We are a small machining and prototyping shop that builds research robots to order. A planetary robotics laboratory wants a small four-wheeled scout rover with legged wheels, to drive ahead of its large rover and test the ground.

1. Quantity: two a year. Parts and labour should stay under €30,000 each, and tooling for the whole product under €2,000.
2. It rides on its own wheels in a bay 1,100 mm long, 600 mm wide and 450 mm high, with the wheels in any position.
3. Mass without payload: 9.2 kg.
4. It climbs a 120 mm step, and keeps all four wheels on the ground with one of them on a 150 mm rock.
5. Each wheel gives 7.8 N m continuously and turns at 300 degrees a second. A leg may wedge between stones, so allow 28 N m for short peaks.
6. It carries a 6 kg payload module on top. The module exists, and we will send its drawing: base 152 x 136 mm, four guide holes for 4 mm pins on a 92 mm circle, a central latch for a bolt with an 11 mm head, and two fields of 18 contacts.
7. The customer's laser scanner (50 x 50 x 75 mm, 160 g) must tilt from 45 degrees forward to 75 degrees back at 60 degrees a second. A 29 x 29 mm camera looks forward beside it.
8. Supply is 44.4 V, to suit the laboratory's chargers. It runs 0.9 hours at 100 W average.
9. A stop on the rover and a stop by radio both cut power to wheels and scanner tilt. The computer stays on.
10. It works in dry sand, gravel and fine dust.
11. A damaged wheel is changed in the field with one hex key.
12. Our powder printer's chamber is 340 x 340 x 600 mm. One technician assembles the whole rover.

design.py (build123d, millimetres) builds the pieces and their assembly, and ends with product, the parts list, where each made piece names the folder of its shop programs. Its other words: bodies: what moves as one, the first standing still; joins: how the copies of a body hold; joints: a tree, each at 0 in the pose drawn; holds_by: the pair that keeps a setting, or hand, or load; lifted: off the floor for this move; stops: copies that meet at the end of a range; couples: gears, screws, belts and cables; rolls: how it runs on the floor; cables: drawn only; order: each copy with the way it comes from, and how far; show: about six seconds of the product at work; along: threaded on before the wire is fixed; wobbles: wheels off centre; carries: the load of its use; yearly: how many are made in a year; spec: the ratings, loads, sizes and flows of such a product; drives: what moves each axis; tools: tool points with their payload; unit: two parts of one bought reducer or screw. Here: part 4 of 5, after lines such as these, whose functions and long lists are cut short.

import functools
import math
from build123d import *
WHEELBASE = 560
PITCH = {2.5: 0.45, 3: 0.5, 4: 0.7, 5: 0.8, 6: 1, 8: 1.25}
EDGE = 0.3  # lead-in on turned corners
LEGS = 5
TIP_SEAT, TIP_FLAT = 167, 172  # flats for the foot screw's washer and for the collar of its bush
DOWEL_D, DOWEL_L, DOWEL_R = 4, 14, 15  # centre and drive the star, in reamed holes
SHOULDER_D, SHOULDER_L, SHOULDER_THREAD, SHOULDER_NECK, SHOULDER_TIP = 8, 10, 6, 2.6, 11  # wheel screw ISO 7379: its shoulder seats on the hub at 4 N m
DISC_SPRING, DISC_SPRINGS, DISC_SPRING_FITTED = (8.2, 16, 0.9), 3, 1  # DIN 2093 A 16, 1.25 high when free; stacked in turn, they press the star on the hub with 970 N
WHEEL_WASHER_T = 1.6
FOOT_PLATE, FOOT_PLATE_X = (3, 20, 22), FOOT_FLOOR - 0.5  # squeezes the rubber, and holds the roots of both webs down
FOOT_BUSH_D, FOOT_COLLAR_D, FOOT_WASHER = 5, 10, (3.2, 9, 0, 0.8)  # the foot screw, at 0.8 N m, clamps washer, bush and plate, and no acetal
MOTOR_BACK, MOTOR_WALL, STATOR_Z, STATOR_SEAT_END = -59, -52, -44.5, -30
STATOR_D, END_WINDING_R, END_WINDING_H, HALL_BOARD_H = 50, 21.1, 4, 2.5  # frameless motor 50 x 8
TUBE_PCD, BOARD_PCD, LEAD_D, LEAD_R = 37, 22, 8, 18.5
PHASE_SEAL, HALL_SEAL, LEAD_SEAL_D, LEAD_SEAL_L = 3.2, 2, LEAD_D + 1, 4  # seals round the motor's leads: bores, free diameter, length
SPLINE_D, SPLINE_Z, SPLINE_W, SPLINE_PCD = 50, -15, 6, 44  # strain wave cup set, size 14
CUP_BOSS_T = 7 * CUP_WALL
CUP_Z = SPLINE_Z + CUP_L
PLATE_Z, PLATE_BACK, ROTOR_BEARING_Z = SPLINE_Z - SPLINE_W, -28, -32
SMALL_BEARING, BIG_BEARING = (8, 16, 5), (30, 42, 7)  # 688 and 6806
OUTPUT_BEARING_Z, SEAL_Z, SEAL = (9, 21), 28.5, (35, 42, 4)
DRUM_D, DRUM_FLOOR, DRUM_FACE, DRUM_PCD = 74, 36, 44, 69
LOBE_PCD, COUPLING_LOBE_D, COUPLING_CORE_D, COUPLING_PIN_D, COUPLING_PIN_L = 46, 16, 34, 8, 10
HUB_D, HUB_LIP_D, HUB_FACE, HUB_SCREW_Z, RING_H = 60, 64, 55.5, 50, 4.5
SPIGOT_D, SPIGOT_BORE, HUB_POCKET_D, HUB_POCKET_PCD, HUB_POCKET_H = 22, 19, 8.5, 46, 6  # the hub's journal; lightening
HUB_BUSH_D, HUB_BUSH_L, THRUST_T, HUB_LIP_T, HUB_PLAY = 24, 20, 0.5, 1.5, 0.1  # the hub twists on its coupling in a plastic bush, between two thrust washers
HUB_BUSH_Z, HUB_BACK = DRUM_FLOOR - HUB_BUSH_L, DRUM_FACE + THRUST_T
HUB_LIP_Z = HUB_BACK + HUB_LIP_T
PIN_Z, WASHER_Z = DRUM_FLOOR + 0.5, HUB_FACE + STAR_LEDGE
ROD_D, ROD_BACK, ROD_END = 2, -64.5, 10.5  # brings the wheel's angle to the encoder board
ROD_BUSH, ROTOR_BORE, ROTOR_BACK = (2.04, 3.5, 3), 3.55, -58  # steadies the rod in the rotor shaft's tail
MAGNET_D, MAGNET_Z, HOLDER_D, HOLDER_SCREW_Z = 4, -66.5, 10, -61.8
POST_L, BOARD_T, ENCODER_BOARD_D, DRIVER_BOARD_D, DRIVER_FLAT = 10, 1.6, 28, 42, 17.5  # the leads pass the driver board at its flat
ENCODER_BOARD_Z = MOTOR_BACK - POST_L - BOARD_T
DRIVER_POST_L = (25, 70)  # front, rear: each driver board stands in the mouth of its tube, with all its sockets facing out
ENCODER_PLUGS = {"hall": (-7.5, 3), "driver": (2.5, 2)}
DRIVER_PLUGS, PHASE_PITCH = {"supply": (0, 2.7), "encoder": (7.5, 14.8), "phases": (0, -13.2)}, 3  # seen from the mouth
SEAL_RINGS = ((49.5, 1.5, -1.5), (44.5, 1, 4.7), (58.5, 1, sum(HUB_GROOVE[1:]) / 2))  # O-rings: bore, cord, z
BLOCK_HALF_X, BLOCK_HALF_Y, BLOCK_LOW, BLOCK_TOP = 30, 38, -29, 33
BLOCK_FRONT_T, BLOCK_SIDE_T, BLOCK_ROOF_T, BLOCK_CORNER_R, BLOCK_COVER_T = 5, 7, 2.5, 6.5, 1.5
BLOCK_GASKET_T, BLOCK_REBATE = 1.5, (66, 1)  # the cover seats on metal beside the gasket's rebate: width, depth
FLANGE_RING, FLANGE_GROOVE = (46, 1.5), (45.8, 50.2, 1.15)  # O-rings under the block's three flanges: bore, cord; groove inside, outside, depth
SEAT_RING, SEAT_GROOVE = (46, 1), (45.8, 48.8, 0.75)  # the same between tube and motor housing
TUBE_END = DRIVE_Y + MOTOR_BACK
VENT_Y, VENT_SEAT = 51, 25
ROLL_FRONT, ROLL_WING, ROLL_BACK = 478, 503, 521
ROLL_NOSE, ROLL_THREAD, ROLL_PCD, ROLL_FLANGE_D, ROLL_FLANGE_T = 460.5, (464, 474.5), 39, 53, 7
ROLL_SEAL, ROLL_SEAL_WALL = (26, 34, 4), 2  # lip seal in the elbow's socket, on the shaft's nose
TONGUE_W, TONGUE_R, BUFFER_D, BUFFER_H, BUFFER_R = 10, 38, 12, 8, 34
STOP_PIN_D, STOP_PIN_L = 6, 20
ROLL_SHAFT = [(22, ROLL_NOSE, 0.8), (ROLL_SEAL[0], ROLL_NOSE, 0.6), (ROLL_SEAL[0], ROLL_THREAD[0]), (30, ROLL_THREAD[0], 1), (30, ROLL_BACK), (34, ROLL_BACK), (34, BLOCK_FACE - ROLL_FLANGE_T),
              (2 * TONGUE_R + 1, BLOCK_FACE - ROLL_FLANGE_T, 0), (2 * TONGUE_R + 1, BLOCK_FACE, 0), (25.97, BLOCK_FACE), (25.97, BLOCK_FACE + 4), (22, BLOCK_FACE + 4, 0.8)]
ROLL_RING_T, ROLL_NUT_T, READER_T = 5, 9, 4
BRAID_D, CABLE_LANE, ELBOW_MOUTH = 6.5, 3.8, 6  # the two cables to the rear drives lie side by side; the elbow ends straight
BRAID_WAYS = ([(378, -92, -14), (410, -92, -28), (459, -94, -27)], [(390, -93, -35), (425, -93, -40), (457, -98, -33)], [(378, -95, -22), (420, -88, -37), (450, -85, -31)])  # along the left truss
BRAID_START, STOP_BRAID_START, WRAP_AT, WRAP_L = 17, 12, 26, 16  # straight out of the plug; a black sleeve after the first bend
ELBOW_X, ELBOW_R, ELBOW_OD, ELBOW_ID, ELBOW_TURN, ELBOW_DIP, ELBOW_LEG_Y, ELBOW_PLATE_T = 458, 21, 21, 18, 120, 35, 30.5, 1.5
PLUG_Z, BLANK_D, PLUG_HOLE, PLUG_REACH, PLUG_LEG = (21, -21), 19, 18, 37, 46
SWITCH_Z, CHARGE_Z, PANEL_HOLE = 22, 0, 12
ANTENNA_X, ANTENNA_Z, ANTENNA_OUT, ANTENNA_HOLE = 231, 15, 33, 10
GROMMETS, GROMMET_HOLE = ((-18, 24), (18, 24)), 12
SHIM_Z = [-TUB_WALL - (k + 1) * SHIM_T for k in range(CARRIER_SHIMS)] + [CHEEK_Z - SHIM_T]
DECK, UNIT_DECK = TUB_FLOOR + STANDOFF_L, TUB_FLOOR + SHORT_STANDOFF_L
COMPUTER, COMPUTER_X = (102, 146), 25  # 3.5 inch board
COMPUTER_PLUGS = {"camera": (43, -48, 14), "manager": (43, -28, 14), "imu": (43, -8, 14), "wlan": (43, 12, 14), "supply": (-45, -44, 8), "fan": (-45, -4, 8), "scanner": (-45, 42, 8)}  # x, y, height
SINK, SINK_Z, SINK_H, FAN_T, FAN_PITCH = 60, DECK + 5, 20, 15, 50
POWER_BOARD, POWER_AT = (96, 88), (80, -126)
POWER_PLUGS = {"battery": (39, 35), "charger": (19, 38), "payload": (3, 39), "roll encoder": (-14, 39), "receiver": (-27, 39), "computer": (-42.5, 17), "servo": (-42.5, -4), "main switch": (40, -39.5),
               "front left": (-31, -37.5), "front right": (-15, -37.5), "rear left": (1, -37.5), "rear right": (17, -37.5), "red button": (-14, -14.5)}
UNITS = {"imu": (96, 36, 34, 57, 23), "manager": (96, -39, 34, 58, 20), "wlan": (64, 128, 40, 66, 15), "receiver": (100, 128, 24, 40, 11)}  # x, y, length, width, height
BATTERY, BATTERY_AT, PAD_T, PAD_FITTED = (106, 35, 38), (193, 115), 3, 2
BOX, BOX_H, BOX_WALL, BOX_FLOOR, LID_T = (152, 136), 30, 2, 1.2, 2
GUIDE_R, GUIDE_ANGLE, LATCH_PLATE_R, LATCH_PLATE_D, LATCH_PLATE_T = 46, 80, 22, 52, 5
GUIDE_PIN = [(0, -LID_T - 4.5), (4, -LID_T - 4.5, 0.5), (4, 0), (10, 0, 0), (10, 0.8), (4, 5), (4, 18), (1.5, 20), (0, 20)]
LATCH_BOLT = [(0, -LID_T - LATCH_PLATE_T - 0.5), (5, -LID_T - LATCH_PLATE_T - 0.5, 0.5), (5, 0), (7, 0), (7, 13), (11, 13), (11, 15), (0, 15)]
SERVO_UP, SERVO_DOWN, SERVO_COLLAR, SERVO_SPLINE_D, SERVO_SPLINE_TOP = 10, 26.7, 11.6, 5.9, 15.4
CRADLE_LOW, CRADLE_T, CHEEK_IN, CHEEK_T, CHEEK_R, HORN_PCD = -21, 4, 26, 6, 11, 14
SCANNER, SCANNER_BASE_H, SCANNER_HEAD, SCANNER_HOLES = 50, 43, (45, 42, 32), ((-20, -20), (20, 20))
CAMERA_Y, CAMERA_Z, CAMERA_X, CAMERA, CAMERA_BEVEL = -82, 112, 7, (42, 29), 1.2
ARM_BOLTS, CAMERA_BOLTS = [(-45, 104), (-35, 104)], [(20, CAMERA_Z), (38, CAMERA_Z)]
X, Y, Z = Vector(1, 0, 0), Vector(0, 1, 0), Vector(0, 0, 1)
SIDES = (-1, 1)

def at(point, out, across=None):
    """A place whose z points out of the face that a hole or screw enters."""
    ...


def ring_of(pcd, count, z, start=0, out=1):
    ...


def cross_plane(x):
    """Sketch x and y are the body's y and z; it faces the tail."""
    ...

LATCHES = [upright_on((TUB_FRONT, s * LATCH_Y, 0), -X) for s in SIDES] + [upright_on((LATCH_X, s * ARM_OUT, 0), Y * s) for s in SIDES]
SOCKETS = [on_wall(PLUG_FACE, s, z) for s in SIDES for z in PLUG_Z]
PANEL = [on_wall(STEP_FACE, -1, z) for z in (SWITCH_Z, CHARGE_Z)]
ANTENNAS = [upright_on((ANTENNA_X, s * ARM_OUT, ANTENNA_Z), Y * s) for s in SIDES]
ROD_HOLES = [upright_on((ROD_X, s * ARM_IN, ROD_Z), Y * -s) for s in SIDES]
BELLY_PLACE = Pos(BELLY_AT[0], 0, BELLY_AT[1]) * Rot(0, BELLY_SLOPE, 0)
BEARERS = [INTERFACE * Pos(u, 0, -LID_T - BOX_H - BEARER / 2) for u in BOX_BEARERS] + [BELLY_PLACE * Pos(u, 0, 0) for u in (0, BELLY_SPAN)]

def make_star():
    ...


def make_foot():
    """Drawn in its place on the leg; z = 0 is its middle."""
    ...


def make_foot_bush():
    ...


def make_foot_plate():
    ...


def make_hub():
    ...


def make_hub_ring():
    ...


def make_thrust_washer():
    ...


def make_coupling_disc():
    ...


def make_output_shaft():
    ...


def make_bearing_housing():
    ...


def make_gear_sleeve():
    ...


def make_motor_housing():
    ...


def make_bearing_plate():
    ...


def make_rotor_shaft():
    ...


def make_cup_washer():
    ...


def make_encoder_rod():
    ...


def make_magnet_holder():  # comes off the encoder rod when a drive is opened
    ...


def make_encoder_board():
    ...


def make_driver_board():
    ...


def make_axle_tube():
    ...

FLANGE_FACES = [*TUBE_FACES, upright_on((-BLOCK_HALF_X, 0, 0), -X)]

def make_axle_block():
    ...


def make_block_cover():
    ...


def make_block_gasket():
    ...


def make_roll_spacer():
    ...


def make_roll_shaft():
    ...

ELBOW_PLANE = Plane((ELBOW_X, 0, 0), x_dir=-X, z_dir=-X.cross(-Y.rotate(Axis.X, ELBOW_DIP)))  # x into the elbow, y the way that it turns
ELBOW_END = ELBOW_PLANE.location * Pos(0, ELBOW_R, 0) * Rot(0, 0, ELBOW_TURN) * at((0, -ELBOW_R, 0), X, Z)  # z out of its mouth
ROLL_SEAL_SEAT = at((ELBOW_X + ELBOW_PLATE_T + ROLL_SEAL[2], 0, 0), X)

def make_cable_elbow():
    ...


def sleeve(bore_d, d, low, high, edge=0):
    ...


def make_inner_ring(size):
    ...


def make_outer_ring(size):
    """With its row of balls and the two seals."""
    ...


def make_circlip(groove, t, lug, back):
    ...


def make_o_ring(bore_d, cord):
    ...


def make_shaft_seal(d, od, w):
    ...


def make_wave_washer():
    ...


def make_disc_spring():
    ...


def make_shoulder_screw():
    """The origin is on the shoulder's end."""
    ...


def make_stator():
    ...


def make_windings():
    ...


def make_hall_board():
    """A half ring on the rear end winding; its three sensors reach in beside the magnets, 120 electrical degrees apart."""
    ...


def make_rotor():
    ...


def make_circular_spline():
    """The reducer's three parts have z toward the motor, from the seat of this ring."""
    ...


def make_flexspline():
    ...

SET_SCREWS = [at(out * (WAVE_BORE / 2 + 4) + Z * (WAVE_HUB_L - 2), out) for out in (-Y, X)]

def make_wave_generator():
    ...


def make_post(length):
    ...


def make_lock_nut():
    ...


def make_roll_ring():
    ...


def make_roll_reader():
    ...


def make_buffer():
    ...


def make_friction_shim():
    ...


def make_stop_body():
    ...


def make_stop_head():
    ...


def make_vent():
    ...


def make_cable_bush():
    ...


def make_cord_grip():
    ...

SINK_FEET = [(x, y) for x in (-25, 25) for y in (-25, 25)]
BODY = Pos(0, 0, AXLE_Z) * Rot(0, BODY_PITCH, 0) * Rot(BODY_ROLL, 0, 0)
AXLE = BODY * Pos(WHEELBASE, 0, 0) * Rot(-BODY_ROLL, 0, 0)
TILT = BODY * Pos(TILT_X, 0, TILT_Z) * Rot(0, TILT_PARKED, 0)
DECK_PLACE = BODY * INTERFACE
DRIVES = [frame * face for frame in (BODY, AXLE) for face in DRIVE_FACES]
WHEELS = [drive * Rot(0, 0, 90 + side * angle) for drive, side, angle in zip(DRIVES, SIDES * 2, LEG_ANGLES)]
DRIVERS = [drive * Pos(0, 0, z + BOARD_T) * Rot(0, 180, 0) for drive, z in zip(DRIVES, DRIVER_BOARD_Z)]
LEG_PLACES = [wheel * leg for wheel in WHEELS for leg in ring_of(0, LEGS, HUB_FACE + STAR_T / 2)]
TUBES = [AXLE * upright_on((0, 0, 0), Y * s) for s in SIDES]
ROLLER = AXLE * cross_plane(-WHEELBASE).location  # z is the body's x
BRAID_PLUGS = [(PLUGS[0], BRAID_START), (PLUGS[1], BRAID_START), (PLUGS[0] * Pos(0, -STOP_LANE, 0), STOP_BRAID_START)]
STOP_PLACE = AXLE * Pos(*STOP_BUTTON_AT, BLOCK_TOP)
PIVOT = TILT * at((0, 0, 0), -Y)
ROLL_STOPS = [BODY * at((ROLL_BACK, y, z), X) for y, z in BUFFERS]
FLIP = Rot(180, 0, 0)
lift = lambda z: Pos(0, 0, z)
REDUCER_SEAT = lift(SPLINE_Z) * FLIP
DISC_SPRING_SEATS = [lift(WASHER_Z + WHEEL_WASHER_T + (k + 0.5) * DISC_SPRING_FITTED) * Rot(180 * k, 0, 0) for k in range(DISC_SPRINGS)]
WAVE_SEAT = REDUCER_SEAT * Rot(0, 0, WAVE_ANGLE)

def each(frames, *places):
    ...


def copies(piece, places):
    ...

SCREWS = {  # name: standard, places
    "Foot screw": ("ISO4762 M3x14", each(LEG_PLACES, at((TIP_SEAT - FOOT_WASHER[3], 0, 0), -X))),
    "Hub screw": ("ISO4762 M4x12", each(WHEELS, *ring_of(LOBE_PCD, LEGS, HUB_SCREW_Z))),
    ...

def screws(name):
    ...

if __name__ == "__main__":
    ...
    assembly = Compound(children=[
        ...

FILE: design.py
        *copies(make_outer_ring(BIG_BEARING), each([ROLLER], lift(ROLL_FRONT), lift(ROLL_BACK - BIG_BEARING[2]))),  # Roll bearing outer
        *copies(make_inner_ring(BIG_BEARING), each([ROLLER], lift(ROLL_FRONT), lift(ROLL_BACK - BIG_BEARING[2]))),  # Roll bearing inner
        ROLLER * make_roll_shaft(),  # Roll shaft-1
        ROLLER * make_roll_spacer(),  # Roll spacer-1
        ROLLER * lift(ROLL_FRONT) * FLIP * make_roll_ring(),  # Roll encoder ring-1
        ROLLER * lift(ROLL_FRONT - ROLL_RING_T) * FLIP * make_lock_nut(),  # Roll nut-1
        BODY * cross_plane(ROLL_FRONT).location * make_roll_reader(),  # Roll encoder reader-1
        *copies(sleeve(0, STOP_PIN_D, 0, STOP_PIN_L, 0.6), each(ROLL_STOPS, lift(BUFFER_H - STOP_PIN_L))),  # Roll stop pin
        *copies(make_buffer(), ROLL_STOPS),  # Roll stop
        BODY * make_cable_elbow(),  # Cable elbow-1
        BODY * ROLL_SEAL_SEAT * FLIP * make_shaft_seal(*ROLL_SEAL),  # Roll seal-1
        BODY * ELBOW_END * lift(ELBOW_MOUTH - 4) * make_cord_grip(),  # Cord grip-1
        ROLLER * lift(ROLL_SHAFT[-1][1]) * make_cable_bush(),  # Cable bush-1
        # rear axle
        AXLE * make_axle_block(),  # Axle block-1
        AXLE * cross_plane(BLOCK_HALF_X).location * make_block_cover(),  # Block cover-1
        AXLE * cross_plane(BLOCK_HALF_X - BLOCK_GASKET_T).location * make_block_gasket(),  # Block gasket-1
        *copies(make_o_ring(*FLANGE_RING), [AXLE * face * lift(-FLANGE_GROOVE[2] / 2) for face in FLANGE_FACES]),  # Flange O-ring
        *copies(make_axle_tube(), TUBES),  # Axle tube
        *copies(make_o_ring(*SEAT_RING), each(TUBES, lift(TUBE_END - SEAT_GROOVE[2] / 2))),  # Tube O-ring
        *copies(make_vent(), each(TUBES, at((0, VENT_SEAT, VENT_Y), Y))),  # Vent
        STOP_PLACE * make_stop_body(),  # Stop button body-1
        STOP_PLACE * make_stop_head(),  # Stop button head-1
        STOP_PLACE * sleeve(16, 19, -BLOCK_ROOF_T - 4, -BLOCK_ROOF_T, EDGE),  # Stop button nut-1
        # four drives: front left, front right, rear left, rear right
        *copies(make_motor_housing(), DRIVES),  # Motor housing
        *copies(make_bearing_plate(), DRIVES),  # Bearing plate
        *copies(make_gear_sleeve(), DRIVES),  # Gear sleeve
        *copies(make_bearing_housing(), DRIVES),  # Bearing housing
        *copies(make_stator(), each(DRIVES, lift(STATOR_Z))),  # Stator
        *copies(make_windings(), each(DRIVES, lift(STATOR_Z))),  # Windings
        *copies(make_hall_board(), each(DRIVES, lift(STATOR_Z))),  # Hall board
        *copies(sleeve(PHASE_SEAL, LEAD_SEAL_D, 0, LEAD_SEAL_L), each(DRIVES, Pos(0, -LEAD_R, MOTOR_BACK))),  # Phase lead seal
        *copies(sleeve(HALL_SEAL, LEAD_SEAL_D, 0, LEAD_SEAL_L), each(DRIVES, Pos(0, LEAD_R, MOTOR_BACK))),  # Hall lead seal
        *copies(make_rotor(), each(DRIVES, lift(STATOR_Z))),  # Rotor
        *copies(make_rotor_shaft(), DRIVES),  # Rotor shaft
        *copies(make_outer_ring(SMALL_BEARING), each(DRIVES, lift(ROTOR_BEARING_Z), lift(MOTOR_WALL - SMALL_BEARING[2]))),  # Rotor bearing outer
        *copies(make_inner_ring(SMALL_BEARING), each(DRIVES, lift(ROTOR_BEARING_Z), lift(MOTOR_WALL - SMALL_BEARING[2]))),  # Rotor bearing inner
        *copies(make_wave_washer(), each(DRIVES, lift(MOTOR_WALL - 5.9))),  # Wave washer
        *copies(make_wave_generator(), each(DRIVES, WAVE_SEAT)),  # Wave generator
        *copies(make_circlip(5.7, 0.7, 2.7, 1.3), each(DRIVES, lift(SPLINE_Z))),  # Rotor circlip
        *copies(make_circular_spline(), each(DRIVES, REDUCER_SEAT)),  # Circular spline
        *copies(make_flexspline(), each(WHEELS, REDUCER_SEAT)),  # Flexspline
        *copies(make_friction_shim(), each(WHEELS, lift(CUP_Z))),  # Friction shim
        *copies(make_cup_washer(), each(WHEELS, lift(CUP_Z - CUP_BOSS_T - 2))),  # Cup washer
        *copies(make_output_shaft(), WHEELS),  # Output shaft
        *copies(make_outer_ring(BIG_BEARING), each(DRIVES, *map(lift, OUTPUT_BEARING_Z))),  # Output bearing outer
        *copies(make_inner_ring(BIG_BEARING), each(DRIVES, *map(lift, OUTPUT_BEARING_Z))),  # Output bearing inner
        *copies(sleeve(30.1, 36, -0.5, 0), each(WHEELS, lift(OUTPUT_BEARING_Z[0]))),  # Shim ring
        *copies(make_circlip(28.6, 1.5, 5, 3.5), each(WHEELS, lift(OUTPUT_BEARING_Z[0] - 2))),  # Output circlip
        *copies(make_shaft_seal(*SEAL), each(DRIVES, lift(SEAL_Z))),  # Shaft seal
        *copies(make_o_ring(*SEAL_RINGS[0][:2]), each(DRIVES, lift(SEAL_RINGS[0][2]))),  # Motor O-ring
        *copies(make_o_ring(*SEAL_RINGS[1][:2]), each(DRIVES, lift(SEAL_RINGS[1][2]))),  # Gear O-ring
        *copies(make_encoder_rod(), each(WHEELS, lift(ROD_BACK))),  # Encoder rod
        *copies(sleeve(*ROD_BUSH[:2], 0, ROD_BUSH[2], 0.15), each(DRIVES, lift(ROTOR_BACK))),  # Rod bush
        *copies(sleeve(0, MAGNET_D, 0, ROD_BACK - MAGNET_Z, 0.15), each(WHEELS, lift(MAGNET_Z))),  # Wheel magnet
        *copies(make_magnet_holder(), WHEELS),  # Magnet holder
        *copies(make_post(POST_L), each(DRIVES, *ring_of(BOARD_PCD, 3, MOTOR_BACK, 90, -1))),  # Board post
        *copies(make_post(DRIVER_POST_L[0]), each(DRIVES[:2], *ring_of(BOARD_PCD, 3, ENCODER_BOARD_Z, 90, -1))),  # Front driver post
        *copies(make_post(DRIVER_POST_L[1]), each(DRIVES[2:], *ring_of(BOARD_PCD, 3, ENCODER_BOARD_Z, 90, -1))),  # Rear driver post
        *copies(make_encoder_board(), each(DRIVES, lift(ENCODER_BOARD_Z))),  # Encoder board
        *copies(make_driver_board(), DRIVERS),  # Driver board
        # couplings and wheels
        *copies(make_coupling_disc(), each(WHEELS, lift(DRUM_FLOOR))),  # Coupling disc
        *copies(sleeve(4, COUPLING_PIN_D, 0, COUPLING_PIN_L, EDGE), each(WHEELS, *ring_of(LOBE_PCD, LEGS, PIN_Z))),  # Coupling pin
        *copies(sleeve(SPIGOT_D, HUB_BUSH_D + 0.04, 0, HUB_BUSH_L, EDGE), each(WHEELS, lift(HUB_BUSH_Z))),  # Hub bush
        *copies(make_thrust_washer(), each(WHEELS, lift(DRUM_FACE), lift(HUB_LIP_Z))),  # Thrust washer
        *copies(make_hub(), WHEELS),  # Hub
        *copies(make_o_ring(*SEAL_RINGS[2][:2]), each(WHEELS, lift(SEAL_RINGS[2][2]))),  # Hub O-ring
        *copies(make_hub_ring(), WHEELS),  # Hub ring
        *copies(sleeve(0, DOWEL_D, 0, DOWEL_L, 0.4), each(WHEELS, *ring_of(2 * DOWEL_R, LEGS, HUB_FACE - DOWEL_L / 2, 180 / LEGS))),  # Wheel dowel

        *copies(make_star(), each(WHEELS, lift(HUB_FACE))),  # Star
        *copies(sleeve(8.4, 16, 0, WHEEL_WASHER_T), each(WHEELS, lift(WASHER_Z))),  # Wheel washer
        *copies(make_disc_spring(), each(WHEELS, *DISC_SPRING_SEATS)),  # Wheel disc spring
        *copies(make_shoulder_screw(), each(WHEELS, lift(HUB_FACE))),  # Wheel screw
        *copies(make_foot(), LEG_PLACES),  # Foot
        *copies(make_foot_bush(), each(LEG_PLACES, at((0, 0, 0), X))),  # Foot bush
        *copies(sleeve(*FOOT_WASHER), each(LEG_PLACES, at((TIP_SEAT, 0, 0), -X))),  # Foot washer
        *copies(make_foot_plate(), each(LEG_PLACES, at((FOOT_PLATE_X, 0, 0), X, Y))),  # Foot plate
        # screws
        *screws("Foot screw"),  # Foot screw
        *screws("Hub screw"),  # Hub screw
        *screws("Hub ring screw"),  # Hub ring screw
        *screws("Cup screw"),  # Cup screw
        *screws("Spline screw"),  # Spline screw
        *screws("Set screw"),  # Set screw
        *screws("Holder screw"),  # Holder screw
        *screws("Housing screw"),  # Housing screw
        *screws("Front drive screw"),  # Front drive screw
        *screws("Rear drive screw"),  # Rear drive screw
        *screws("Driver screw"),  # Driver screw
        *screws("Tube screw"),  # Tube screw
        *screws("Front tube screw"),  # Front tube screw
        *screws("Member screw"),  # Member screw
        *screws("Brace screw"),  # Brace screw
        *screws("Axle screw"),  # Axle screw
        *screws("Block cover screw"),  # Block cover screw
        *screws("Roll shaft screw"),  # Roll shaft screw
        *screws("Reader screw"),  # Reader screw
        *screws("Elbow screw"),  # Elbow screw
        *screws("Truss bolt"),  # Truss bolt
        *screws("Roll housing bolt"),  # Roll housing bolt
        *screws("Truss screw"),  # Truss screw
        *screws("Bracket screw"),  # Bracket screw
        *screws("Cross rod bolt"),  # Cross rod bolt
        *screws("Belly screw"),  # Belly screw
        *screws("Box screw"),  # Box screw
        *screws("Lid screw"),  # Lid screw
        *screws("Latch plate screw"),  # Latch plate screw
        *screws("Stay nose screw"),  # Stay nose screw
        *screws("Stay foot screw"),  # Stay foot screw
        *screws("Nose screw"),  # Nose screw
        *screws("Upright screw"),  # Upright screw
        *screws("Servo screw"),  # Servo screw
        *screws("Horn screw"),  # Horn screw
        *screws("Horn centre screw"),  # Horn centre screw
        *screws("Scanner screw"),  # Scanner screw
        *screws("Camera arm screw"),  # Camera arm screw
        *screws("Camera screw"),  # Camera screw
        *screws("Board screw"),  # Board screw
        *screws("Unit screw"),  # Unit screw
        *screws("Fan screw"),  # Fan screw
        *screws("Strap screw"),  # Strap screw
        *screws("Keeper screw"),  # Keeper screw
        *screws("Anchor screw"),  # Anchor screw
        *screws("Grille screw"),  # Grille screw
    ])


# ================================================================ product
ALUMINIUM, STAINLESS, SHEET_ALUMINIUM = "aluminium 6061-T6", "stainless steel 303", "aluminium 5052-H32"
SILVER, BLACK = "aluminium", "black anodised"
MOTOR = "frameless torque motor 50 x 8, bore 26, 0.25 N m, with Hall sensors and bundled phase leads"
REDUCER = "strain wave reducer, cup component set 14, 100 to 1, 7.8 N m"
BIG_BALL_BEARING = "ball bearing 6806-2RS, 30 x 42 x 7"
SERVO_UNIT = "bus servo in the standard hobby case, 60 g, RS-485, reports the angle of its output shaft, 6 V, 180 deg, 2 N m"
FAN_UNIT = "axial fan 60 x 60 x 15, 12 V, 28 m3/h"
SCANNER_UNIT = "scanning laser rangefinder 50 x 50 x 75, 240 deg, 5 V 0.5 A"
CAMERA_UNIT = "industrial C-mount camera 29 x 29, 12 V 2.5 W, with M12 plug"
STOP_UNIT = "emergency stop button 16 mm, 23 mm head, twist release, 2 NC, IP65"
BRIGHT_SCREWS = ("Foot screw", "Hub screw", "Hub ring screw", "Axle screw", "Block cover screw", "Truss bolt", "Roll housing bolt", "Truss screw", "Belly screw", "Lid screw", "Latch plate screw",
                 "Stay foot screw", "Grille screw")
CORNERS = ("front left", "front right", "rear left", "rear right")


def xyz(vector):
    return [round(v, 4) + 0.0 for v in vector]


def spot(frame, *point):
    return xyz((frame * Pos(*point)).position if point else frame.position)


def way(frame, direction=Z):
    return xyz((frame * Pos(*direction)).position - frame.position)


def n(name, *numbers):
    return [f"{name}-{k}" for k in numbers or (1,)]


def share(name, k, count=1):
    """The copies that belong to drive, wheel or side k."""
    return n(name, *range(k * count + 1, (k + 1) * count + 1))


def thread(male, d, pitch, start, end, frame=Pos()):
    return {"male": male, "d": d, "pitch": pitch, "from": spot(frame, 0, 0, start), "to": spot(frame, 0, 0, end)}


def made(name, material, finish, **more):
    return {name: {"folder": name.lower().replace(" ", "_"), "material": material, "finish": finish, **more}}


def bought(name, sold_as, material=None, finish=None, grams=None, **more):
    entry = {"bought": sold_as, "material": material, "finish": finish, "grams": grams, **more}
    return {name: {key: value for key, value in entry.items() if value}}


PIECES = {name: entry for piece in [
    made("Tub", "PA12", "#2c2e30 paint"), made("Cover", "PA12", "#f07a22 paint"), made("Gasket", "foam", "black foam"), made("Grille", SHEET_ALUMINIUM, SILVER),
    made("Axle carrier", SHEET_ALUMINIUM, SILVER), made("Axle brace", SHEET_ALUMINIUM, SILVER), made("Cross rod", ALUMINIUM, BLACK), made("Power board", "FR4", "green"),
    made("Left side member", SHEET_ALUMINIUM, SILVER), made("Right side member", SHEET_ALUMINIUM, SILVER), made("Front tube", ALUMINIUM, SILVER), made("Drive shim", SHEET_ALUMINIUM, SILVER),
    made("Filter mat", "foam", "black foam"), made("Battery pad", "foam", "black foam"), made("Battery strap", SHEET_ALUMINIUM, SILVER),
    made("Nose block", ALUMINIUM, SILVER), made("Left upright", ALUMINIUM, BLACK), made("Right upright", ALUMINIUM, BLACK), made("Cradle", ALUMINIUM, BLACK),
    made("Camera arm", ALUMINIUM, BLACK), made("Pivot pin", STAINLESS, "stainless steel"),
    made("Frame bracket", ALUMINIUM, SILVER), made("Backing plate", ALUMINIUM, SILVER), made("Truss", ALUMINIUM, SILVER), made("Bearer", ALUMINIUM, SILVER),
    made("Belly plate", SHEET_ALUMINIUM, SILVER), made("Interface box", ALUMINIUM, SILVER), made("Stay", ALUMINIUM, SILVER),
    made("Interface lid", ALUMINIUM, SILVER),
    made("Guide pin", "stainless steel 420", "stainless steel", threads=[thread(True, 4, PITCH[4], -1.5, GUIDE_PIN[0][1])]),
    made("Latch plate", SHEET_ALUMINIUM, SILVER, threads=[thread(False, 5, PITCH[5], -LID_T, -LID_T - LATCH_PLATE_T)]),
    made("Latch bolt", STAINLESS, "stainless steel", threads=[thread(True, 5, PITCH[5], -1.5, LATCH_BOLT[0][1])]),
    made("Roll housing", ALUMINIUM, SILVER), made("Roll shaft", "aluminium 7075-T6", SILVER, threads=[thread(True, 30, 1.5, *ROLL_THREAD)]), made("Roll spacer", ALUMINIUM, SILVER),
    made("Cable elbow", "PA12", "black plastic"), made("Axle block", ALUMINIUM, SILVER), made("Block cover", SHEET_ALUMINIUM, SILVER), made("Block gasket", "foam", "black foam"), made("Axle tube", ALUMINIUM, SILVER),
    made("Motor housing", ALUMINIUM, SILVER), made("Bearing plate", ALUMINIUM, SILVER), made("Gear sleeve", ALUMINIUM, BLACK), made("Bearing housing", ALUMINIUM, BLACK),
    made("Rotor shaft", STAINLESS, "stainless steel"), made("Cup washer", "stainless steel 304", "stainless steel"), made("Output shaft", "aluminium 7075-T6", BLACK),
    made("Encoder rod", STAINLESS, "stainless steel"), made("Magnet holder", ALUMINIUM, SILVER), made("Encoder board", "FR4", "green"), made("Driver board", "FR4", "green"),
    made("Coupling disc", "rubber NBR", "black rubber"), made("Hub", ALUMINIUM, SILVER), made("Hub ring", ALUMINIUM, BLACK), made("Thrust washer", "acetal (POM)", "white plastic"),
    made("Star", "acetal (POM)", "black plastic"), made("Foot", "rubber NR", "#5c4a40 rubber"), made("Foot plate", SHEET_ALUMINIUM, "gold"), made("Foot bush", ALUMINIUM, SILVER),

    bought("Latch anchor", "anchor of a rubber draw latch, 14 x 23", "stainless steel", "black", 6), bought("Anchor insert", "INSERT M3x3"), bought("Grille insert", "INSERT M2.5x4"), bought("Brace nut", "CLINCH M4"),
    bought("Drive spacer", "aluminium round spacer M3 x 2, plain, outside 6", "aluminium", SILVER, 0.11), bought("Nose spacer", "aluminium round spacer M4 x 2, plain, outside 8", "aluminium", SILVER, 0.19),
    bought("Tail spacer", "aluminium round spacer M4 x 6, plain, outside 8", "aluminium", SILVER, 0.58), bought("Rod spacer", "aluminium round spacer M5 x 4, plain, outside 8", "aluminium", SILVER, 0.3),
    bought("Latch handle", "T-handle of a rubber draw latch, 50 long", "rubber EPDM", "black rubber", 5),  # as hooked in, stretched by 4
    bought("Latch keeper", "keeper of a rubber draw latch, 16 x 39", "stainless steel", "stainless steel", 10),
    bought("Latch pin", "ISO2338 3x16"), bought("Cross rod washer", "ISO7089 M5"),
    bought("Grommet", "push-in rubber grommet for a 12 mm hole, 12 x 8, 2 mm panel", "rubber", "black rubber", 1),
    bought("Socket", "push-pull panel socket M18 x 1, 10 pins, 60 V 8 A, keyed", "brass and PEEK", "chrome", 18, threads=[thread(True, PLUG_HOLE, 1, 0, -15)]),
    bought("Socket nut", "panel nut M18 x 1", "brass", "nickel", 3, threads=[thread(False, PLUG_HOLE, 1, 0, 3)]),
    bought("Elbow plug", "push-pull elbow plug, 10 pins, 60 V 8 A, keyed", "brass and PEEK", "satin chrome", 38),
    bought("Cable sleeve", "rubber cable sleeve 6.5 x 16", "rubber CR", "black rubber", 0.4), bought("Stop cable sleeve", "rubber cable sleeve 4 x 16", "rubber CR", "black rubber", 0.3),
    *[bought(f"{place} cable tie", "cable tie 100 x 2.5", "PA6", "black plastic", 0.2, flexible=True) for place in ("Lower", "Upper")],
    bought("Main switch", "latching push switch M12 x 1, 60 V 2 A", "stainless steel", "stainless steel", 8, threads=[thread(True, PANEL_HOLE, 1, 0, -10)]),
    bought("Charge socket", "charging socket M12 x 1 with cap, 60 V 3 A", "brass and nylon", "black", 8, threads=[thread(True, PANEL_HOLE, 1, 0, -14)]),
    bought("Panel nut", "panel nut M12 x 1", "brass", "nickel", 1.7, threads=[thread(False, PANEL_HOLE, 1, 0, 2.5)]),
    bought("Antenna socket", "sealed SMA bulkhead socket M10 x 0.75", "brass", "nickel", 9, threads=[thread(True, ANTENNA_HOLE, 0.75, 0, -11), thread(True, 6.35, 0.706, 8, 15)]),
    bought("Antenna nut", "panel nut M10 x 0.75", "brass", "nickel", 1.4, threads=[thread(False, ANTENNA_HOLE, 0.75, 0, 2.5)]),
    bought("Short antenna", "whip antenna 2.4 GHz, SMA, with swivel knuckle", "TPE", "black plastic", 12, threads=[thread(False, 6.35, 0.706, 9, 15)]),
    bought("Long antenna", "whip antenna 868 MHz, SMA, with swivel knuckle", "TPE", "black plastic", 17, threads=[thread(False, 6.35, 0.706, 9, 15)]),
    bought("Standoff", "STANDOFF M3x10"), bought("Short standoff", "STANDOFF M3x6"),
    bought("Computer", "3.5 inch embedded computer with memory and solid-state drive, 12 V 15 W", "FR4", "green", 190),
    bought("Heat sink", "extruded heat sink 60 x 60 x 20, tapped for a fan", "aluminium", SILVER, 82, threads=[thread(False, 3, PITCH[3], 0, -8, Pos(x, y, SINK_H)) for x, y in SINK_FEET]),
    bought("Fan frame", FAN_UNIT, "pbt, glass-filled", "black plastic", 24.4), bought("Fan rotor", FAN_UNIT, "pbt, glass-filled", "dark grey plastic", 16.8),
    bought("Inertial unit", "six-axis inertial measurement unit, USB, 5 V 0.1 A", "aluminium", "orange paint", 55),
    bought("Wireless module", "wireless LAN module 2.4 GHz, 54 Mbit/s, USB, 5 V 0.5 A", "aluminium", SILVER, 35),
    bought("Stop receiver", "radio stop receiver 868 MHz with stop and reset contacts, 12 V 0.05 A", "ABS", "grey plastic", 15),
    bought("Battery", "lithium polymer pack 6S, 22.2 V 2.1 Ah, with thermistor and balance lead for its protection unit", "lithium polymer", "blue plastic", 320),
    bought("Battery manager", "protection and balancing unit for 12 cells in two packs, with two thermistor inputs and charge gauge, isolated USB, 60 V 20 A", "aluminium", BLACK, 40),
    bought("Tilt bearing outer", "BEARING 688"), bought("Tilt bearing inner", "BEARING 688"),
    bought("Pivot circlip", "shaft circlip DIN 471 8 x 0.8, groove 7.6 x 0.9", "spring steel", "blackened spring steel", 0.2, flexible=True),
    bought("Scanner base", SCANNER_UNIT, "polycarbonate", "black plastic", 120, threads=[thread(False, 3, PITCH[3], 0, 6, Pos(x, y, CRADLE_LOW + CRADLE_T)) for x, y in SCANNER_HOLES]),
    bought("Scanner head", SCANNER_UNIT, "polycarbonate", "gloss black plastic", 40),
    bought("Servo case", SERVO_UNIT, "pa6, glass-filled", "black plastic", 58.8),
    bought("Servo output", SERVO_UNIT, "brass", "brass", 1.2, threads=[thread(False, 3, PITCH[3], SERVO_SPLINE_TOP, SERVO_SPLINE_TOP - 4.8)]),
    bought("Servo horn", "round servo horn, 25 teeth, 20 across", "aluminium", SILVER, 2.2),
    bought("Camera", CAMERA_UNIT, "aluminium", SILVER, 65, threads=[thread(False, 3, PITCH[3], 0, -4.5, at((-CAMERA[1] / 2, 0, CAMERA_X - x), -X)) for x, _ in CAMERA_BOLTS]),
    bought("Lens mount", CAMERA_UNIT, "aluminium", SILVER, 15, threads=[thread(False, 25.4, 0.794, 13, 7)]), bought("Camera plug", CAMERA_UNIT, "brass", "nickel", 10),
    bought("Camera panel", CAMERA_UNIT, "aluminium", "black paint", 1),
    bought("Lens", "wide-angle C-mount lens 4.8 mm", "aluminium and glass", "black paint", 130, threads=[thread(True, 25.4, 0.794, 13, 9)]),
    bought("Contact block", "spring contact block, 18 pins, 60 V 3 A", "PEEK and brass", "gold", 4),
    bought("Docking window", "glass window 7.9 x 1.5", "glass", "clear", 0.2), bought("Guide nut", "ISO4032 M4"),
    bought("Docking sensor", "miniature reflective proximity sensor, 12 V 0.02 A", "PBT", "black plastic", 2),
    bought("Roll bearing outer", BIG_BALL_BEARING, "bearing steel", "steel", 16), bought("Roll bearing inner", BIG_BALL_BEARING, "bearing steel", "steel", 9),
    bought("Roll encoder ring", "magnetic ring for an absolute encoder, 30 x 43 x 5", "stainless steel", "steel", 22),
    bought("Roll encoder reader", "read head of an absolute magnetic ring encoder, RS-485, 12 V 0.05 A", "aluminium", BLACK, 6),
    bought("Roll nut", "bearing lock nut KMK 6 with locking screw, M30 x 1.5", "steel", "steel", 55, threads=[thread(False, 30, 1.5, 0, ROLL_NUT_T)]),
    bought("Roll stop", "polyurethane buffer sleeve 12 x 8 for a 6 mm pin, 90 Shore A", "rubber PU", "black rubber", 0.8), bought("Roll stop pin", "ISO2338 6x20"),
    bought("Box grommet", "push-in rubber grommet for a 12 mm hole, 12 x 8, 1.2 mm panel", "rubber", "black rubber", 1),
    bought("Cable bush", "cable bush for a 22 mm bore, 18 inside", "PA6", "black plastic", 2), bought("Cord grip", "slit cord grip insert 18, for two cables of 6.5 and one of 4", "rubber NBR", "black rubber", 1.5),
    bought("Roll seal", "rotary shaft seal 26 x 34 x 4, type G, nbr", "rubber NBR", "black rubber", 2.6), bought("Flange O-ring", "ORING 46x1.5"), bought("Tube O-ring", "ORING 46x1"),
    bought("Vent", "pressure vent plug M5", "aluminium", SILVER, 3, threads=[thread(True, 5, PITCH[5], 0, -4)]),
    bought("Stop button body", STOP_UNIT, "PA6", "yellow plastic", 9, threads=[thread(True, 16, 1, 0, -10)]), bought("Stop button head", STOP_UNIT, "PA6", "red plastic", 4),
    bought("Stop button nut", "round panel nut M16 x 1", "PA6", "black plastic", 0.5, threads=[thread(False, 16, 1, -BLOCK_ROOF_T, -BLOCK_ROOF_T - 4)]),
    bought("Stator", MOTOR, "laminated silicon steel", "steel", 39.6), bought("Windings", MOTOR, "copper, potted", "copper", 43),
    bought("Rotor", MOTOR, "steel ring with neodymium magnets", "nickel", 32.5), bought("Hall board", MOTOR, "copper wire in ptfe, glass-epoxy board", "green", 1.94),
    *[bought(f"{lead} lead seal", f"slit cable seal for an 8 mm hole, bore {d}", "rubber NBR", "black rubber", 0.2) for lead, d in (("Phase", PHASE_SEAL), ("Hall", HALL_SEAL))],
    bought("Rotor bearing outer", "BEARING 688"), bought("Rotor bearing inner", "BEARING 688"),
    bought("Wave washer", "wave spring washer for bearing 625, 15.6 x 12.8 x 0.2, 20 N", "spring steel", "bright steel", 0.1, flexible=True),
    bought("Circular spline", REDUCER, "ductile iron", "steel", 45), bought("Flexspline", REDUCER, "alloy steel", "steel", 18),
    bought("Wave generator", REDUCER, "steel", "steel", 27, threads=[thread(False, 3, PITCH[3], 0.3, -4, p) for p in SET_SCREWS]),
    bought("Rotor circlip", "shaft circlip DIN 471 6 x 0.7, groove 5.7 x 0.8", "spring steel", "blackened spring steel", 0.1, flexible=True),
    bought("Output bearing outer", BIG_BALL_BEARING, "bearing steel", "steel", 16), bought("Output bearing inner", BIG_BALL_BEARING, "bearing steel", "steel", 9),
    bought("Shim ring", "shim ring DIN 988 30 x 36 x 0.5", "steel", "steel", 1.2),
    bought("Output circlip", "shaft circlip DIN 471 30 x 1.5, groove 28.6 x 1.6", "spring steel", "blackened spring steel", 3.2, flexible=True),
    bought("Shaft seal", "rotary shaft seal 35 x 42 x 4, type G, nbr", "rubber NBR", "black rubber", 3),
    bought("Motor O-ring", "ORING 47.5x1.5"), bought("Gear O-ring", "ORING 44.5x1"), bought("Wheel magnet", "MAGNET 4x2"),  # the magnet is magnetised across its diameter
    bought("Hub O-ring", "ORING 58.5x1"), bought("Hub bush", "plain plastic sleeve bearing 22 x 24 x 20, dry running", "acetal (POM)", "yellow plastic", 2.1),
    bought("Friction shim", "diamond-coated friction shim for a size 14 cup, 23 x 11.2 x 0.15", "steel", "nickel", 0.3),
    bought("Rod bush", "plain plastic sleeve bearing 2 x 3.5 x 3", "PA6", "grey plastic", 0.03),
    bought("Foot washer", "large or penny washer ISO7093 M3, 9 x 0.8, zinc steel", "steel", "zinc steel", 0.35),
    bought("Wheel disc spring", "disc spring of series A, 16 x 8.2 x 0.9, 970 N as fitted", "spring steel", "blackened spring steel", 1.05),
    bought("Wheel screw", "shoulder screw 8 x 10, M6, ISO 7379, 12.9", "alloy steel 12.9", "zinc steel", 11.1, threads=[thread(True, SHOULDER_THREAD, PITCH[SHOULDER_THREAD], -SHOULDER_NECK, -SHOULDER_TIP)]),
    *[bought(name, f"male-female hexagon standoff M2.5 x {length} + 6, 5 across flats, aluminium", "aluminium", SILVER, round(0.058 * length, 1),
             threads=[thread(True, 2.5, PITCH[2.5], 0, -6), thread(False, 2.5, PITCH[2.5], length, length - 6)])
      for name, length in zip(("Board post", "Front driver post", "Rear driver post"), (POST_L, *DRIVER_POST_L))],
    bought("Coupling pin", "aluminium round spacer M4 x 10, threaded, outside 8", "aluminium", SILVER, 1.08, threads=[thread(False, 4, PITCH[4], 0, COUPLING_PIN_L)]),
    bought("Wheel dowel", "ISO2338 4x14"), bought("Upright dowel", "ISO2338 3x10"), bought("Wheel washer", "ISO7089 M8"),
    *[bought(name, standard, finish="zinc steel" if name in BRIGHT_SCREWS else None) for name, (standard, _) in SCREWS.items()],
] for name, entry in piece.items()}


def shares(k, counts):
    return [copy for name, count in counts.items() for copy in share(name, k, count)]


DRIVE_CASE = {"Motor housing": 1, "Bearing plate": 1, "Gear sleeve": 1, "Bearing housing": 1, "Stator": 1, "Windings": 1, "Rotor bearing outer": 2, "Wave washer": 1, "Circular spline": 1, "Spline screw": 6,
              "Output bearing outer": 2, "Shaft seal": 1, "Motor O-ring": 1, "Gear O-ring": 1, "Housing screw": 3, "Hall board": 1, "Phase lead seal": 1, "Hall lead seal": 1,
              "Board post": 3, "Encoder board": 1, "Driver board": 1, "Driver screw": 3}
ROTOR_PARTS = {"Rotor": 1, "Rotor shaft": 1, "Rotor bearing inner": 2, "Wave generator": 1, "Set screw": 2, "Rotor circlip": 1, "Rod bush": 1}
WHEEL_PARTS = {"Flexspline": 1, "Friction shim": 1, "Cup washer": 1, "Cup screw": 6, "Output shaft": 1, "Output bearing inner": 2, "Shim ring": 1, "Output circlip": 1, "Encoder rod": 1, "Wheel magnet": 1,
               "Magnet holder": 1, "Holder screw": 1, "Hub bush": 1, "Thrust washer": 2, "Hub O-ring": 1, "Coupling disc": 1,
               "Coupling pin": LEGS, "Hub": 1, "Hub screw": LEGS, "Hub ring": 1, "Hub ring screw": LEGS, "Wheel dowel": LEGS, "Star": 1, "Wheel washer": 1, "Wheel disc spring": DISC_SPRINGS, "Wheel screw": 1,
               "Foot": LEGS, "Foot bush": LEGS, "Foot washer": LEGS, "Foot plate": LEGS, "Foot screw": LEGS}
AXLE_PARTS = {"Roll shaft": 1, "Roll bearing inner": 2, "Roll encoder ring": 1, "Roll nut": 1, "Cable bush": 1, "Roll shaft screw": 6, "Axle block": 1, "Block cover": 1, "Block cover screw": 4, "Axle tube": 2, "Vent": 2,
              "Roll spacer": 1, "Block gasket": 1, "Flange O-ring": 3, "Tube O-ring": 2, "Axle screw": 8, "Tube screw": 12, "Rear drive screw": 12, "Rear driver post": 6, "Stop button body": 1, "Stop button head": 1, "Stop button nut": 1}
SCANNER_PARTS = {"Cradle": 1, "Scanner base": 1, "Scanner head": 1, "Scanner screw": 2, "Servo output": 1, "Servo horn": 1, "Horn centre screw": 1, "Horn screw": 4, "Pivot pin": 1, "Tilt bearing inner": 1, "Pivot circlip": 1}


def joined(how, copies, to):
    return [[copy, to, how] for copy in copies]


def drive_joins(k):
    one = lambda name: share(name, k)[0]
    gear_side = share("Rotor bearing outer", k, 2)[0]  # the other ring slides in its seat, on the wave washer
    return [[one("Stator"), one("Motor housing"), "glue"], [one("Rotor"), one("Rotor shaft"), "glue"], [one("Hub bush"), one("Output shaft"), "press"],
            [one("Encoder rod"), one("Output shaft"), "glue"], [one("Wheel magnet"), one("Magnet holder"), "glue"], *joined("press", [one("Phase lead seal"), one("Hall lead seal")], one("Motor housing")),
            [gear_side, one("Bearing plate"), "glue"], [one("Rod bush"), one("Rotor shaft"), "glue"], [one("Shaft seal"), one("Bearing housing"), "press"],
            *joined("press", share("Rotor bearing inner", k, 2), one("Rotor shaft")), *joined("press", share("Output bearing outer", k, 2), one("Bearing housing")),
            *joined("press", share("Output bearing inner", k, 2), one("Output shaft")), *joined("press", share("Wheel dowel", k, LEGS), one("Hub")),
            *joined("press", share("Foot bush", k, LEGS), one("Star"))]


def put(copies, frame=None, direction=Z, travel=60):
    return {"put": copies, "from": way(frame, direction), "travel": travel} if frame else {"put": copies}


def moved(copies, frame, *moves):
    return {"put": copies, "path": [way(frame, move) for move in moves]}


def group(name, *steps):
    return {"group": name, "steps": list(steps)}


def drive_in(name, k=0, sets=1, back=None, then=None):
    """Steps that drive the screws of set k, those that come the same way together."""
    standard, places = SCREWS[name]
    count, steps = len(places) // sets, {}
    for number in range(k * count, (k + 1) * count):
        place, travel = places[number], back or float(standard.split("x")[1]) + 3
        step = {"put": [], "path": [way(place, Z * travel), then(place)]} if then else put([], place, Z, travel)
        steps.setdefault(str(step), step)["put"] += n(name, number + 1)
    return list(steps.values())


def from_above(_):
    return way(BODY, Z * 80)


def driver_in(k):
    """The motor's and the encoder's leads are drawn out past the board, and plugged in from the front."""
    return [put(share("Driver board", k), DRIVES[k], -Z, 30), *drive_in("Driver screw", k, 4, 25, from_above if k < 2 else None)]


def drive_steps(k):
    name, of = CORNERS[k], lambda piece, count=1: share(piece, k, count)
    outer, inner = (lambda copies, travel=70: put(copies, DRIVES[k], Z, travel)), (lambda copies, travel=70: put(copies, DRIVES[k], -Z, travel))
    bearing = lambda kind, place: [of(f"{kind} bearing {ring}", 2)[place] for ring in ("outer", "inner")]
    steps = [put(of("Bearing housing")), outer(bearing("Output", 1)), outer(of("Shaft seal")), outer(of("Output shaft")), inner(bearing("Output", 0)), inner(of("Shim ring")), inner(of("Output circlip")),
             inner(of("Gear O-ring")), inner(of("Gear sleeve")), inner(of("Motor O-ring")), inner(of("Friction shim")), inner(of("Flexspline")), inner(of("Cup washer")), *drive_in("Cup screw", k, 4),
             inner(of("Encoder rod")), inner(of("Circular spline")),
             group(f"{name} rotor", put(of("Rotor shaft")), inner(of("Rod bush")), inner(of("Rotor")), outer(bearing("Rotor", 0)), outer(of("Bearing plate")), outer(of("Wave generator")), *drive_in("Set screw", k, 4),
                   outer(of("Rotor circlip")), inner(bearing("Rotor", 1))),
             inner([f"@{name} rotor"]), *drive_in("Spline screw", k, 4),
             group(f"{name} stator", put(of("Motor housing")), outer(of("Wave washer")), outer(of("Stator") + of("Windings") + of("Hall board")), inner(of("Phase lead seal") + of("Hall lead seal"), 10)),
             inner([f"@{name} stator"], 90), *drive_in("Housing screw", k, 4),
             group(f"{name} magnet", put(of("Magnet holder")), inner(of("Wheel magnet"), 10)), inner([f"@{name} magnet"], 20), *drive_in("Holder screw", k, 4),
             inner(of("Board post", 3)), inner(of("Encoder board")), inner(share(("Front driver post", "Rear driver post")[k // 2], k % 2, 3))]  # both of the board's leads are plugged in now
    if k >= 2:
        steps += [*drive_in("Rear drive screw", k - 2, 2), inner(share("Tube O-ring", k - 2), 100), inner(share("Axle tube", k - 2), 100), *drive_in("Tube screw", k - 2, 2),
                  put(share("Vent", k - 2), TUBES[k - 2], Y, 10), *driver_in(k)]
    return group(f"{name} drive", *steps)


def wheel_steps(k):
    name, of, outer = CORNERS[k], lambda piece, count=1: share(piece, k, count), lambda copies: put(copies, DRIVES[k], Z, 40)
    feet = [step for leg in range(k * LEGS, (k + 1) * LEGS) for step in
            (put(share("Foot bush", leg), LEG_PLACES[leg], X, 10), put(share("Foot", leg), LEG_PLACES[leg], X, 20), moved(share("Foot plate", leg), LEG_PLACES[leg], X, Z * 30),
             put(share("Foot washer", leg), LEG_PLACES[leg], Z, 20), *drive_in("Foot screw", leg, 4 * LEGS))]
    return [outer(of("Hub bush")), outer(of("Coupling disc")), outer(of("Thrust washer", 2)[:1]),
            group(f"{name} hub", put(of("Hub")), put(of("Coupling pin", LEGS), DRIVES[k], -Z, 20), *drive_in("Hub screw", k, 4), outer(of("Wheel dowel", LEGS)),
                  outer(of("Thrust washer", 2)[1:]), outer(of("Hub O-ring"))),
            outer([f"@{name} hub"]), outer(of("Hub ring")), *drive_in("Hub ring screw", k, 4),
            group(f"{name} star", put(of("Star")), *feet), outer([f"@{name} star"]), outer(of("Wheel washer")),
            *[outer([spring]) for spring in of("Wheel disc spring", DISC_SPRINGS)], outer(of("Wheel screw"))]


def through_wall(name, nut, places, first=0):
    return [step for k, place in enumerate(places) for step in (put(share(name, k), BODY * place, Z, 25), put(share(nut, k + first), BODY * place, -Z, 22))]


def down(copies, travel=110):
    return put(copies, BODY, Z, travel)


def member_in(k, name):
    """The backing plate is bonded on the bench, screwed to the member's tab while the epoxy sets."""
    return [group(name.lower(), put(n(name)), put(share("Backing plate", k), BODY, Y * SIDES[k], 40)), down([f"@{name.lower()}"])]


HEAD = group("head", put(n("Nose block")), *[put(share("Upright dowel", k, 2), BODY, Y * side, 10) for k, side in enumerate(SIDES)],
             group("left side", put(n("Left upright")), put(n("Tilt bearing outer") + n("Tilt bearing inner"), BODY, -Y, 10),
                   group("camera", put(n("Camera") + n("Camera panel") + n("Lens mount") + n("Camera plug")), put(n("Camera arm"), BODY, Y, 10), *drive_in("Camera screw")),
                   put(["@camera"], BODY, -Y, 10), *drive_in("Camera arm screw")),
             put(["@left side"], BODY, -Y, 20), *drive_in("Upright screw", 0, 2),
             group("cradle", put(n("Cradle")), put(n("Pivot pin"), PIVOT, Z, 15), put(n("Servo horn"), BODY, Y, 10), *drive_in("Horn screw")),
             put(["@cradle"], BODY, Y, 30), put(n("Pivot circlip"), BODY, -Y, 4), put(n("Right upright"), BODY, Y, 20), *drive_in("Upright screw", 1, 2),
             put(n("Servo case") + n("Servo output"), BODY, Y, 25), *drive_in("Servo screw"), *drive_in("Horn centre screw", back=15, then=lambda _: way(TILT, Z * 40)), put(n("Lens"), BODY, -X, 10))

ORDER = [
    put(n("Tub")), *[put(share("Drive spacer", k, 6), DRIVES[k], Z, 10) for k in range(2)], put(share("Nose spacer", 0, 4), BODY, -X, 10), put(share("Tail spacer", 0, 8), BODY, X, 10),
    *[put(share("Rod spacer", k), BODY * hole, Z, 10) for k, hole in enumerate(ROD_HOLES)],
    group("carrier", put(n("Axle carrier")), put(share("Standoff", 0, 8) + share("Short standoff", 0, 8), BODY, -Z, 15)), down(["@carrier"]),
    group("brace", put(n("Axle brace")), put(share("Brace nut", 0, 4), BODY, -X, 10)), down(["@brace"]), *[down([shim]) for shim in share("Drive shim", 0, 2 * len(SHIM_Z))],
    *[put(share("Grommet", k), BODY, -X, 10) for k in range(2)],
    *[step for k in range(2) for step in (drive_steps(k), put([f"@{CORNERS[k]} drive"], DRIVES[k], Z, 100), *drive_in("Front drive screw", k, 2, 110))],
    *[step for k in range(2) for step in (put(share("Front tube", k), DRIVES[k], -Z, 50), *drive_in("Front tube screw", k, 2, 55, from_above))],
    down(n("Power board")), *member_in(0, "Left side member"), *member_in(1, "Right side member"), *drive_in("Member screw"), *drive_in("Brace screw"), *driver_in(0), *driver_in(1),
    put(n("Frame bracket", 1, 2), BODY, X, 20), *drive_in("Bracket screw", back=17, then=from_above), down(n("Cross rod")),
    *[moved(share("Cross rod washer", k), BODY, Y * side * 12, Z * 60 - X * 30) for k, side in enumerate(SIDES)], *drive_in("Cross rod bolt", back=18, then=lambda _: way(BODY, Z * 60 - X * 30)),
    *through_wall("Socket", "Socket nut", SOCKETS), *through_wall("Main switch", "Panel nut", PANEL[:1]), *through_wall("Charge socket", "Panel nut", PANEL[1:], 1),
    *through_wall("Antenna socket", "Antenna nut", ANTENNAS), *[put(share("Latch keeper", k), BODY * latch, Z, 20) for k, latch in enumerate(LATCHES)], *drive_in("Keeper screw"),
    down(n("Computer")), *drive_in("Board screw"),
    HEAD, put(["@head"], BODY, -X, 150), *drive_in("Nose screw", back=60, then=from_above), down(n("Heat sink")), down(n("Fan frame") + n("Fan rotor")), *drive_in("Fan screw"),
    down(n("Inertial unit") + n("Battery manager") + n("Wireless module") + n("Stop receiver")), *drive_in("Unit screw"),
    down(n("Battery pad", 1, 2)), down(n("Battery", 1, 2)), down(n("Battery strap", 1, 2)), *drive_in("Strap screw"),

    put(n("Truss", 1), BODY, -Y, 12), put(n("Truss", 2), BODY, X, 60), *drive_in("Truss bolt"),
    *[put(n("Bearer", k + 1), BODY * bearer, Z if k < 2 else -Z, 40) for k, bearer in enumerate(BEARERS)],
    group("rear axle", put(n("Axle block")), *[put(share("Flange O-ring", k), AXLE * face, Z, 10) for k, face in enumerate(FLANGE_FACES)],
          put(n("Roll shaft"), AXLE, -X, 20), *drive_in("Roll shaft screw"), put(n("Cable bush"), AXLE, X, 70),
          put(n("Stop button body") + n("Stop button head"), AXLE, Z, 30), moved(n("Stop button nut"), AXLE, -Z * 18, X * 60),
          *[step for k in (2, 3) for step in (drive_steps(k), put([f"@{CORNERS[k]} drive"], DRIVES[k], Z, 30))], *drive_in("Axle screw", back=45, then=lambda p: way(AXLE, Z * math.copysign(40, p.position.Z - AXLE.position.Z))),
          group("block cover", put(n("Block cover")), put(n("Block gasket"), AXLE, -X, 10)), put(["@block cover"], AXLE, X, 20), *drive_in("Block cover screw"),
          group("roll housing", put(n("Roll housing")), put(n("Roll bearing outer", 1) + n("Roll bearing inner", 1), BODY, -X, 20), put(n("Roll spacer"), BODY, X, 50),
                put(n("Roll bearing outer", 2) + n("Roll bearing inner", 2), BODY, X, 20), put(n("Roll stop pin", 1, 2), BODY, X, 20), put(n("Roll stop", 1, 2), BODY, X, 20)),
          put(["@roll housing"], BODY, -X, 80), put(n("Roll encoder ring"), BODY, -X, 30), put(n("Roll nut"), BODY, -X, 20), put(n("Roll encoder reader"), BODY, -X, 30), *drive_in("Reader screw"),
          group("elbow", put(n("Cable elbow")), put(n("Roll seal"), BODY, X, 30)), put(["@elbow"], BODY, -X, 30), *drive_in("Elbow screw"), put(n("Cord grip"), BODY * ELBOW_END, Z, 15)),
    put(["@rear axle"], BODY, X, 100), *drive_in("Roll housing bolt"), *drive_in("Truss screw"), put(n("Belly plate"), BODY * BELLY_PLACE, -Z, 20), *drive_in("Belly screw"),
    group("interface", put(n("Interface box")), put(n("Box grommet"), DECK_PLACE, -Z, 10), put(n("Stay", 1, 2), DECK_PLACE, X, 20), *drive_in("Stay nose screw")), down(["@interface"], 50), *drive_in("Box screw"), *drive_in("Stay foot screw"),
    group("lid", put(n("Interface lid")), put(n("Latch plate") + n("Contact block", 1, 2) + n("Docking window"), DECK_PLACE, -Z, 20), put(n("Docking sensor"), DECK_PLACE, -Z, 20), *drive_in("Latch plate screw"),
          put(n("Latch bolt") + share("Guide pin", 0, 4), DECK_PLACE, Z, 15), put(share("Guide nut", 0, 4), DECK_PLACE, -Z, 10)), put(["@lid"], DECK_PLACE, Z, 30), *drive_in("Lid screw"),
    *[put(share("Elbow plug", k), BODY * socket, Z, 15) for k, socket in enumerate(SOCKETS)],
    {"put": n("Cable sleeve", 1, 2) + n("Stop cable sleeve"), "in_place": "threaded"}, {"put": n("Lower cable tie") + n("Upper cable tie"), "in_place": "tied"},
    put(n("Scanner base") + n("Scanner head"), TILT, Z, 50), *drive_in("Scanner screw"),
    *[step for k in range(4) for step in wheel_steps(k)],

    group("cover", put(n("Cover")), put(n("Gasket"), BODY, -Z, 40), down(share("Grille insert", 0, 4), 10), down(n("Grille"), 10), *drive_in("Grille screw"), put(n("Filter mat"), BODY, -X, 70),
          *[put(copies, BODY * latch, Z, 10) for k, latch in enumerate(LATCHES) for copies in (share("Anchor insert", k, 2), share("Latch anchor", k))], *drive_in("Anchor screw")),
    moved(["@cover"], BODY, Z * 31, X * 150, Z * 100),  # it comes off under the scanner, with the antennas folded down and the latch handles swung up
    *[step for k, latch in enumerate(LATCHES) for step in (put(share("Latch handle", k), BODY * latch, Z, 25), put(share("Latch pin", k), BODY * latch, X, 18))],
    put(n("Short antenna"), BODY, -Y, 15), put(n("Long antenna"), BODY, Y, 15),
]


def cable(d, finish, *runs, bend=None):
    """A cable along runs of (body, frame, corner, corner, ...), its corners bent round at a little over three diameters."""
    corners = [(body, (frame * Pos(*p)).position) for body, frame, *points in runs for p in points]
    ways = [(b - a).normalized() for (_, a), (_, b) in zip(corners, corners[1:])]
    through = [(*corners[0], ways[0])]
    for (body, corner), before, after in zip(corners[1:], ways, ways[1:]):
        cut = (bend or 3.2 * d) * math.tan(math.radians(before.get_angle(after)) / 2)
        through += [(body, point, heading) for point, heading in ((corner - before * cut, before), (corner + after * cut, after)) if (point - through[-1][1]).length > 0.5]
    through.append((*corners[-1], ways[-1]))
    return {"d": d, "finish": finish, "through": [[body, [round(v, 2) for v in point], xyz(heading)] for body, point, heading in through]}


def front(*points, frame=BODY):
    return ("front body", frame, *points)


def into(x, y, z, end):
    """The last two corners of a cable that comes down on a plug from the height z."""
    return (x, y, z), (x, y, end)


def to_power(plug, z):
    return into(POWER_AT[0] + POWER_PLUGS[plug][0], POWER_AT[1] + POWER_PLUGS[plug][1], z, DECK + BOARD_T)


def to_computer(plug, z):
    x, y, high = COMPUTER_PLUGS[plug]
    return into(COMPUTER_X + x, y, z, DECK + BOARD_T + high)


def to_driver(k, plug, run):
    return (("front body", "rear axle")[k // 2], DRIVERS[k], *into(*DRIVER_PLUGS[plug], BOARD_T + run, BOARD_T))


def to_unit(name, dy, z, dx=0):
    x, y, _, _, high = UNITS[name]
    return into(x + dx, y + dy, z, UNIT_DECK + high)


def from_unit(*plug):
    return to_unit(*plug)[::-1]


def behind(place, deep, run):
    return front((0, 0, -deep), (0, 0, -deep - run), frame=BODY * place)


def from_plug(plug, start=BRAID_START):
    return front((PLUG_LEG, 0, PLUG_REACH), (PLUG_LEG + start, 0, PLUG_REACH), frame=plug)

def rear_cable(k, d, lane, outward, reach, end, bend=None):
    """From an elbow plug along the truss, through the cable elbow and the hollow roll shaft into the axle block."""
    lane, cut = lane * math.copysign(1, ELBOW_PLANE.z_dir.Y), (ELBOW_R + outward) * math.tan(math.radians(ELBOW_TURN / 4))
    first = Vector(cut, -outward, lane)
    second = first + X.rotate(Axis.Z, ELBOW_TURN / 2) * 2 * cut
    _, y, z = ELBOW_PLANE.from_local_coords(first)
    return cable(d, "#77756a braid", from_plug(*BRAID_PLUGS[k]), front(*BRAID_WAYS[k]), front(second + X.rotate(Axis.Z, ELBOW_TURN) * (cut + 21), second, first, frame=BODY * ELBOW_PLANE.location),
                 ("rear axle", BODY, (WHEELBASE + reach, y, z)), end, bend=bend)


def drive_cables(k):
    """Three phase leads and the encoder cable pass the driver board's flat and turn back into their sockets; the Hall lead turns into the encoder board."""
    body, lane, loop = ("front body", "rear axle")[k // 2], -DRIVER_FLAT - 1.5, BOARD_T + 22
    phases = [cable(1.4, RED, (body, DRIVES[k], (-x, y - 1, STATOR_Z - END_WINDING_H), (-x, y, MOTOR_WALL - 1), (-x, y, MOTOR_BACK - 7)),
                    (body, DRIVERS[k], (u, lane, -8), (u, lane, 8), (u, lane - 4, loop), *into(u, DRIVER_PLUGS["phases"][1], loop, BOARD_T)))
              for x, y, u in ((-0.75, 0.4 - LEAD_R, -PHASE_PITCH), (0, -0.85 - LEAD_R, 0), (0.75, 0.4 - LEAD_R, PHASE_PITCH))]
    hall = cable(1.9, GREY, (body, DRIVES[k], (0, END_WINDING_R, STATOR_Z - END_WINDING_H - HALL_BOARD_H), (0, LEAD_R, MOTOR_WALL - 2), (0, LEAD_R, ENCODER_BOARD_Z + 3), (-7, 15, ENCODER_BOARD_Z - 14),
                             *into(*ENCODER_PLUGS["hall"], ENCODER_BOARD_Z - 14, ENCODER_BOARD_Z)))
    encoder = cable(1.2, GREY, (body, DRIVES[k], *into(*ENCODER_PLUGS["driver"], ENCODER_BOARD_Z - 10, ENCODER_BOARD_Z)[::-1]),
                    (body, DRIVERS[k], (6, lane, -8), (6, lane, 14), (10, -5, 14)), to_driver(k, "encoder", 12))
    return [*phases, hall, encoder]


FAN_LEAD_Z = SINK_Z + SINK_H + 3
RED, GREY, DARK = "red plastic", "grey plastic", "black rubber"
BATTERY_END, (LEFT_HOLE, RIGHT_HOLE) = BATTERY_AT[0] - BATTERY[0] / 2, GROMMETS
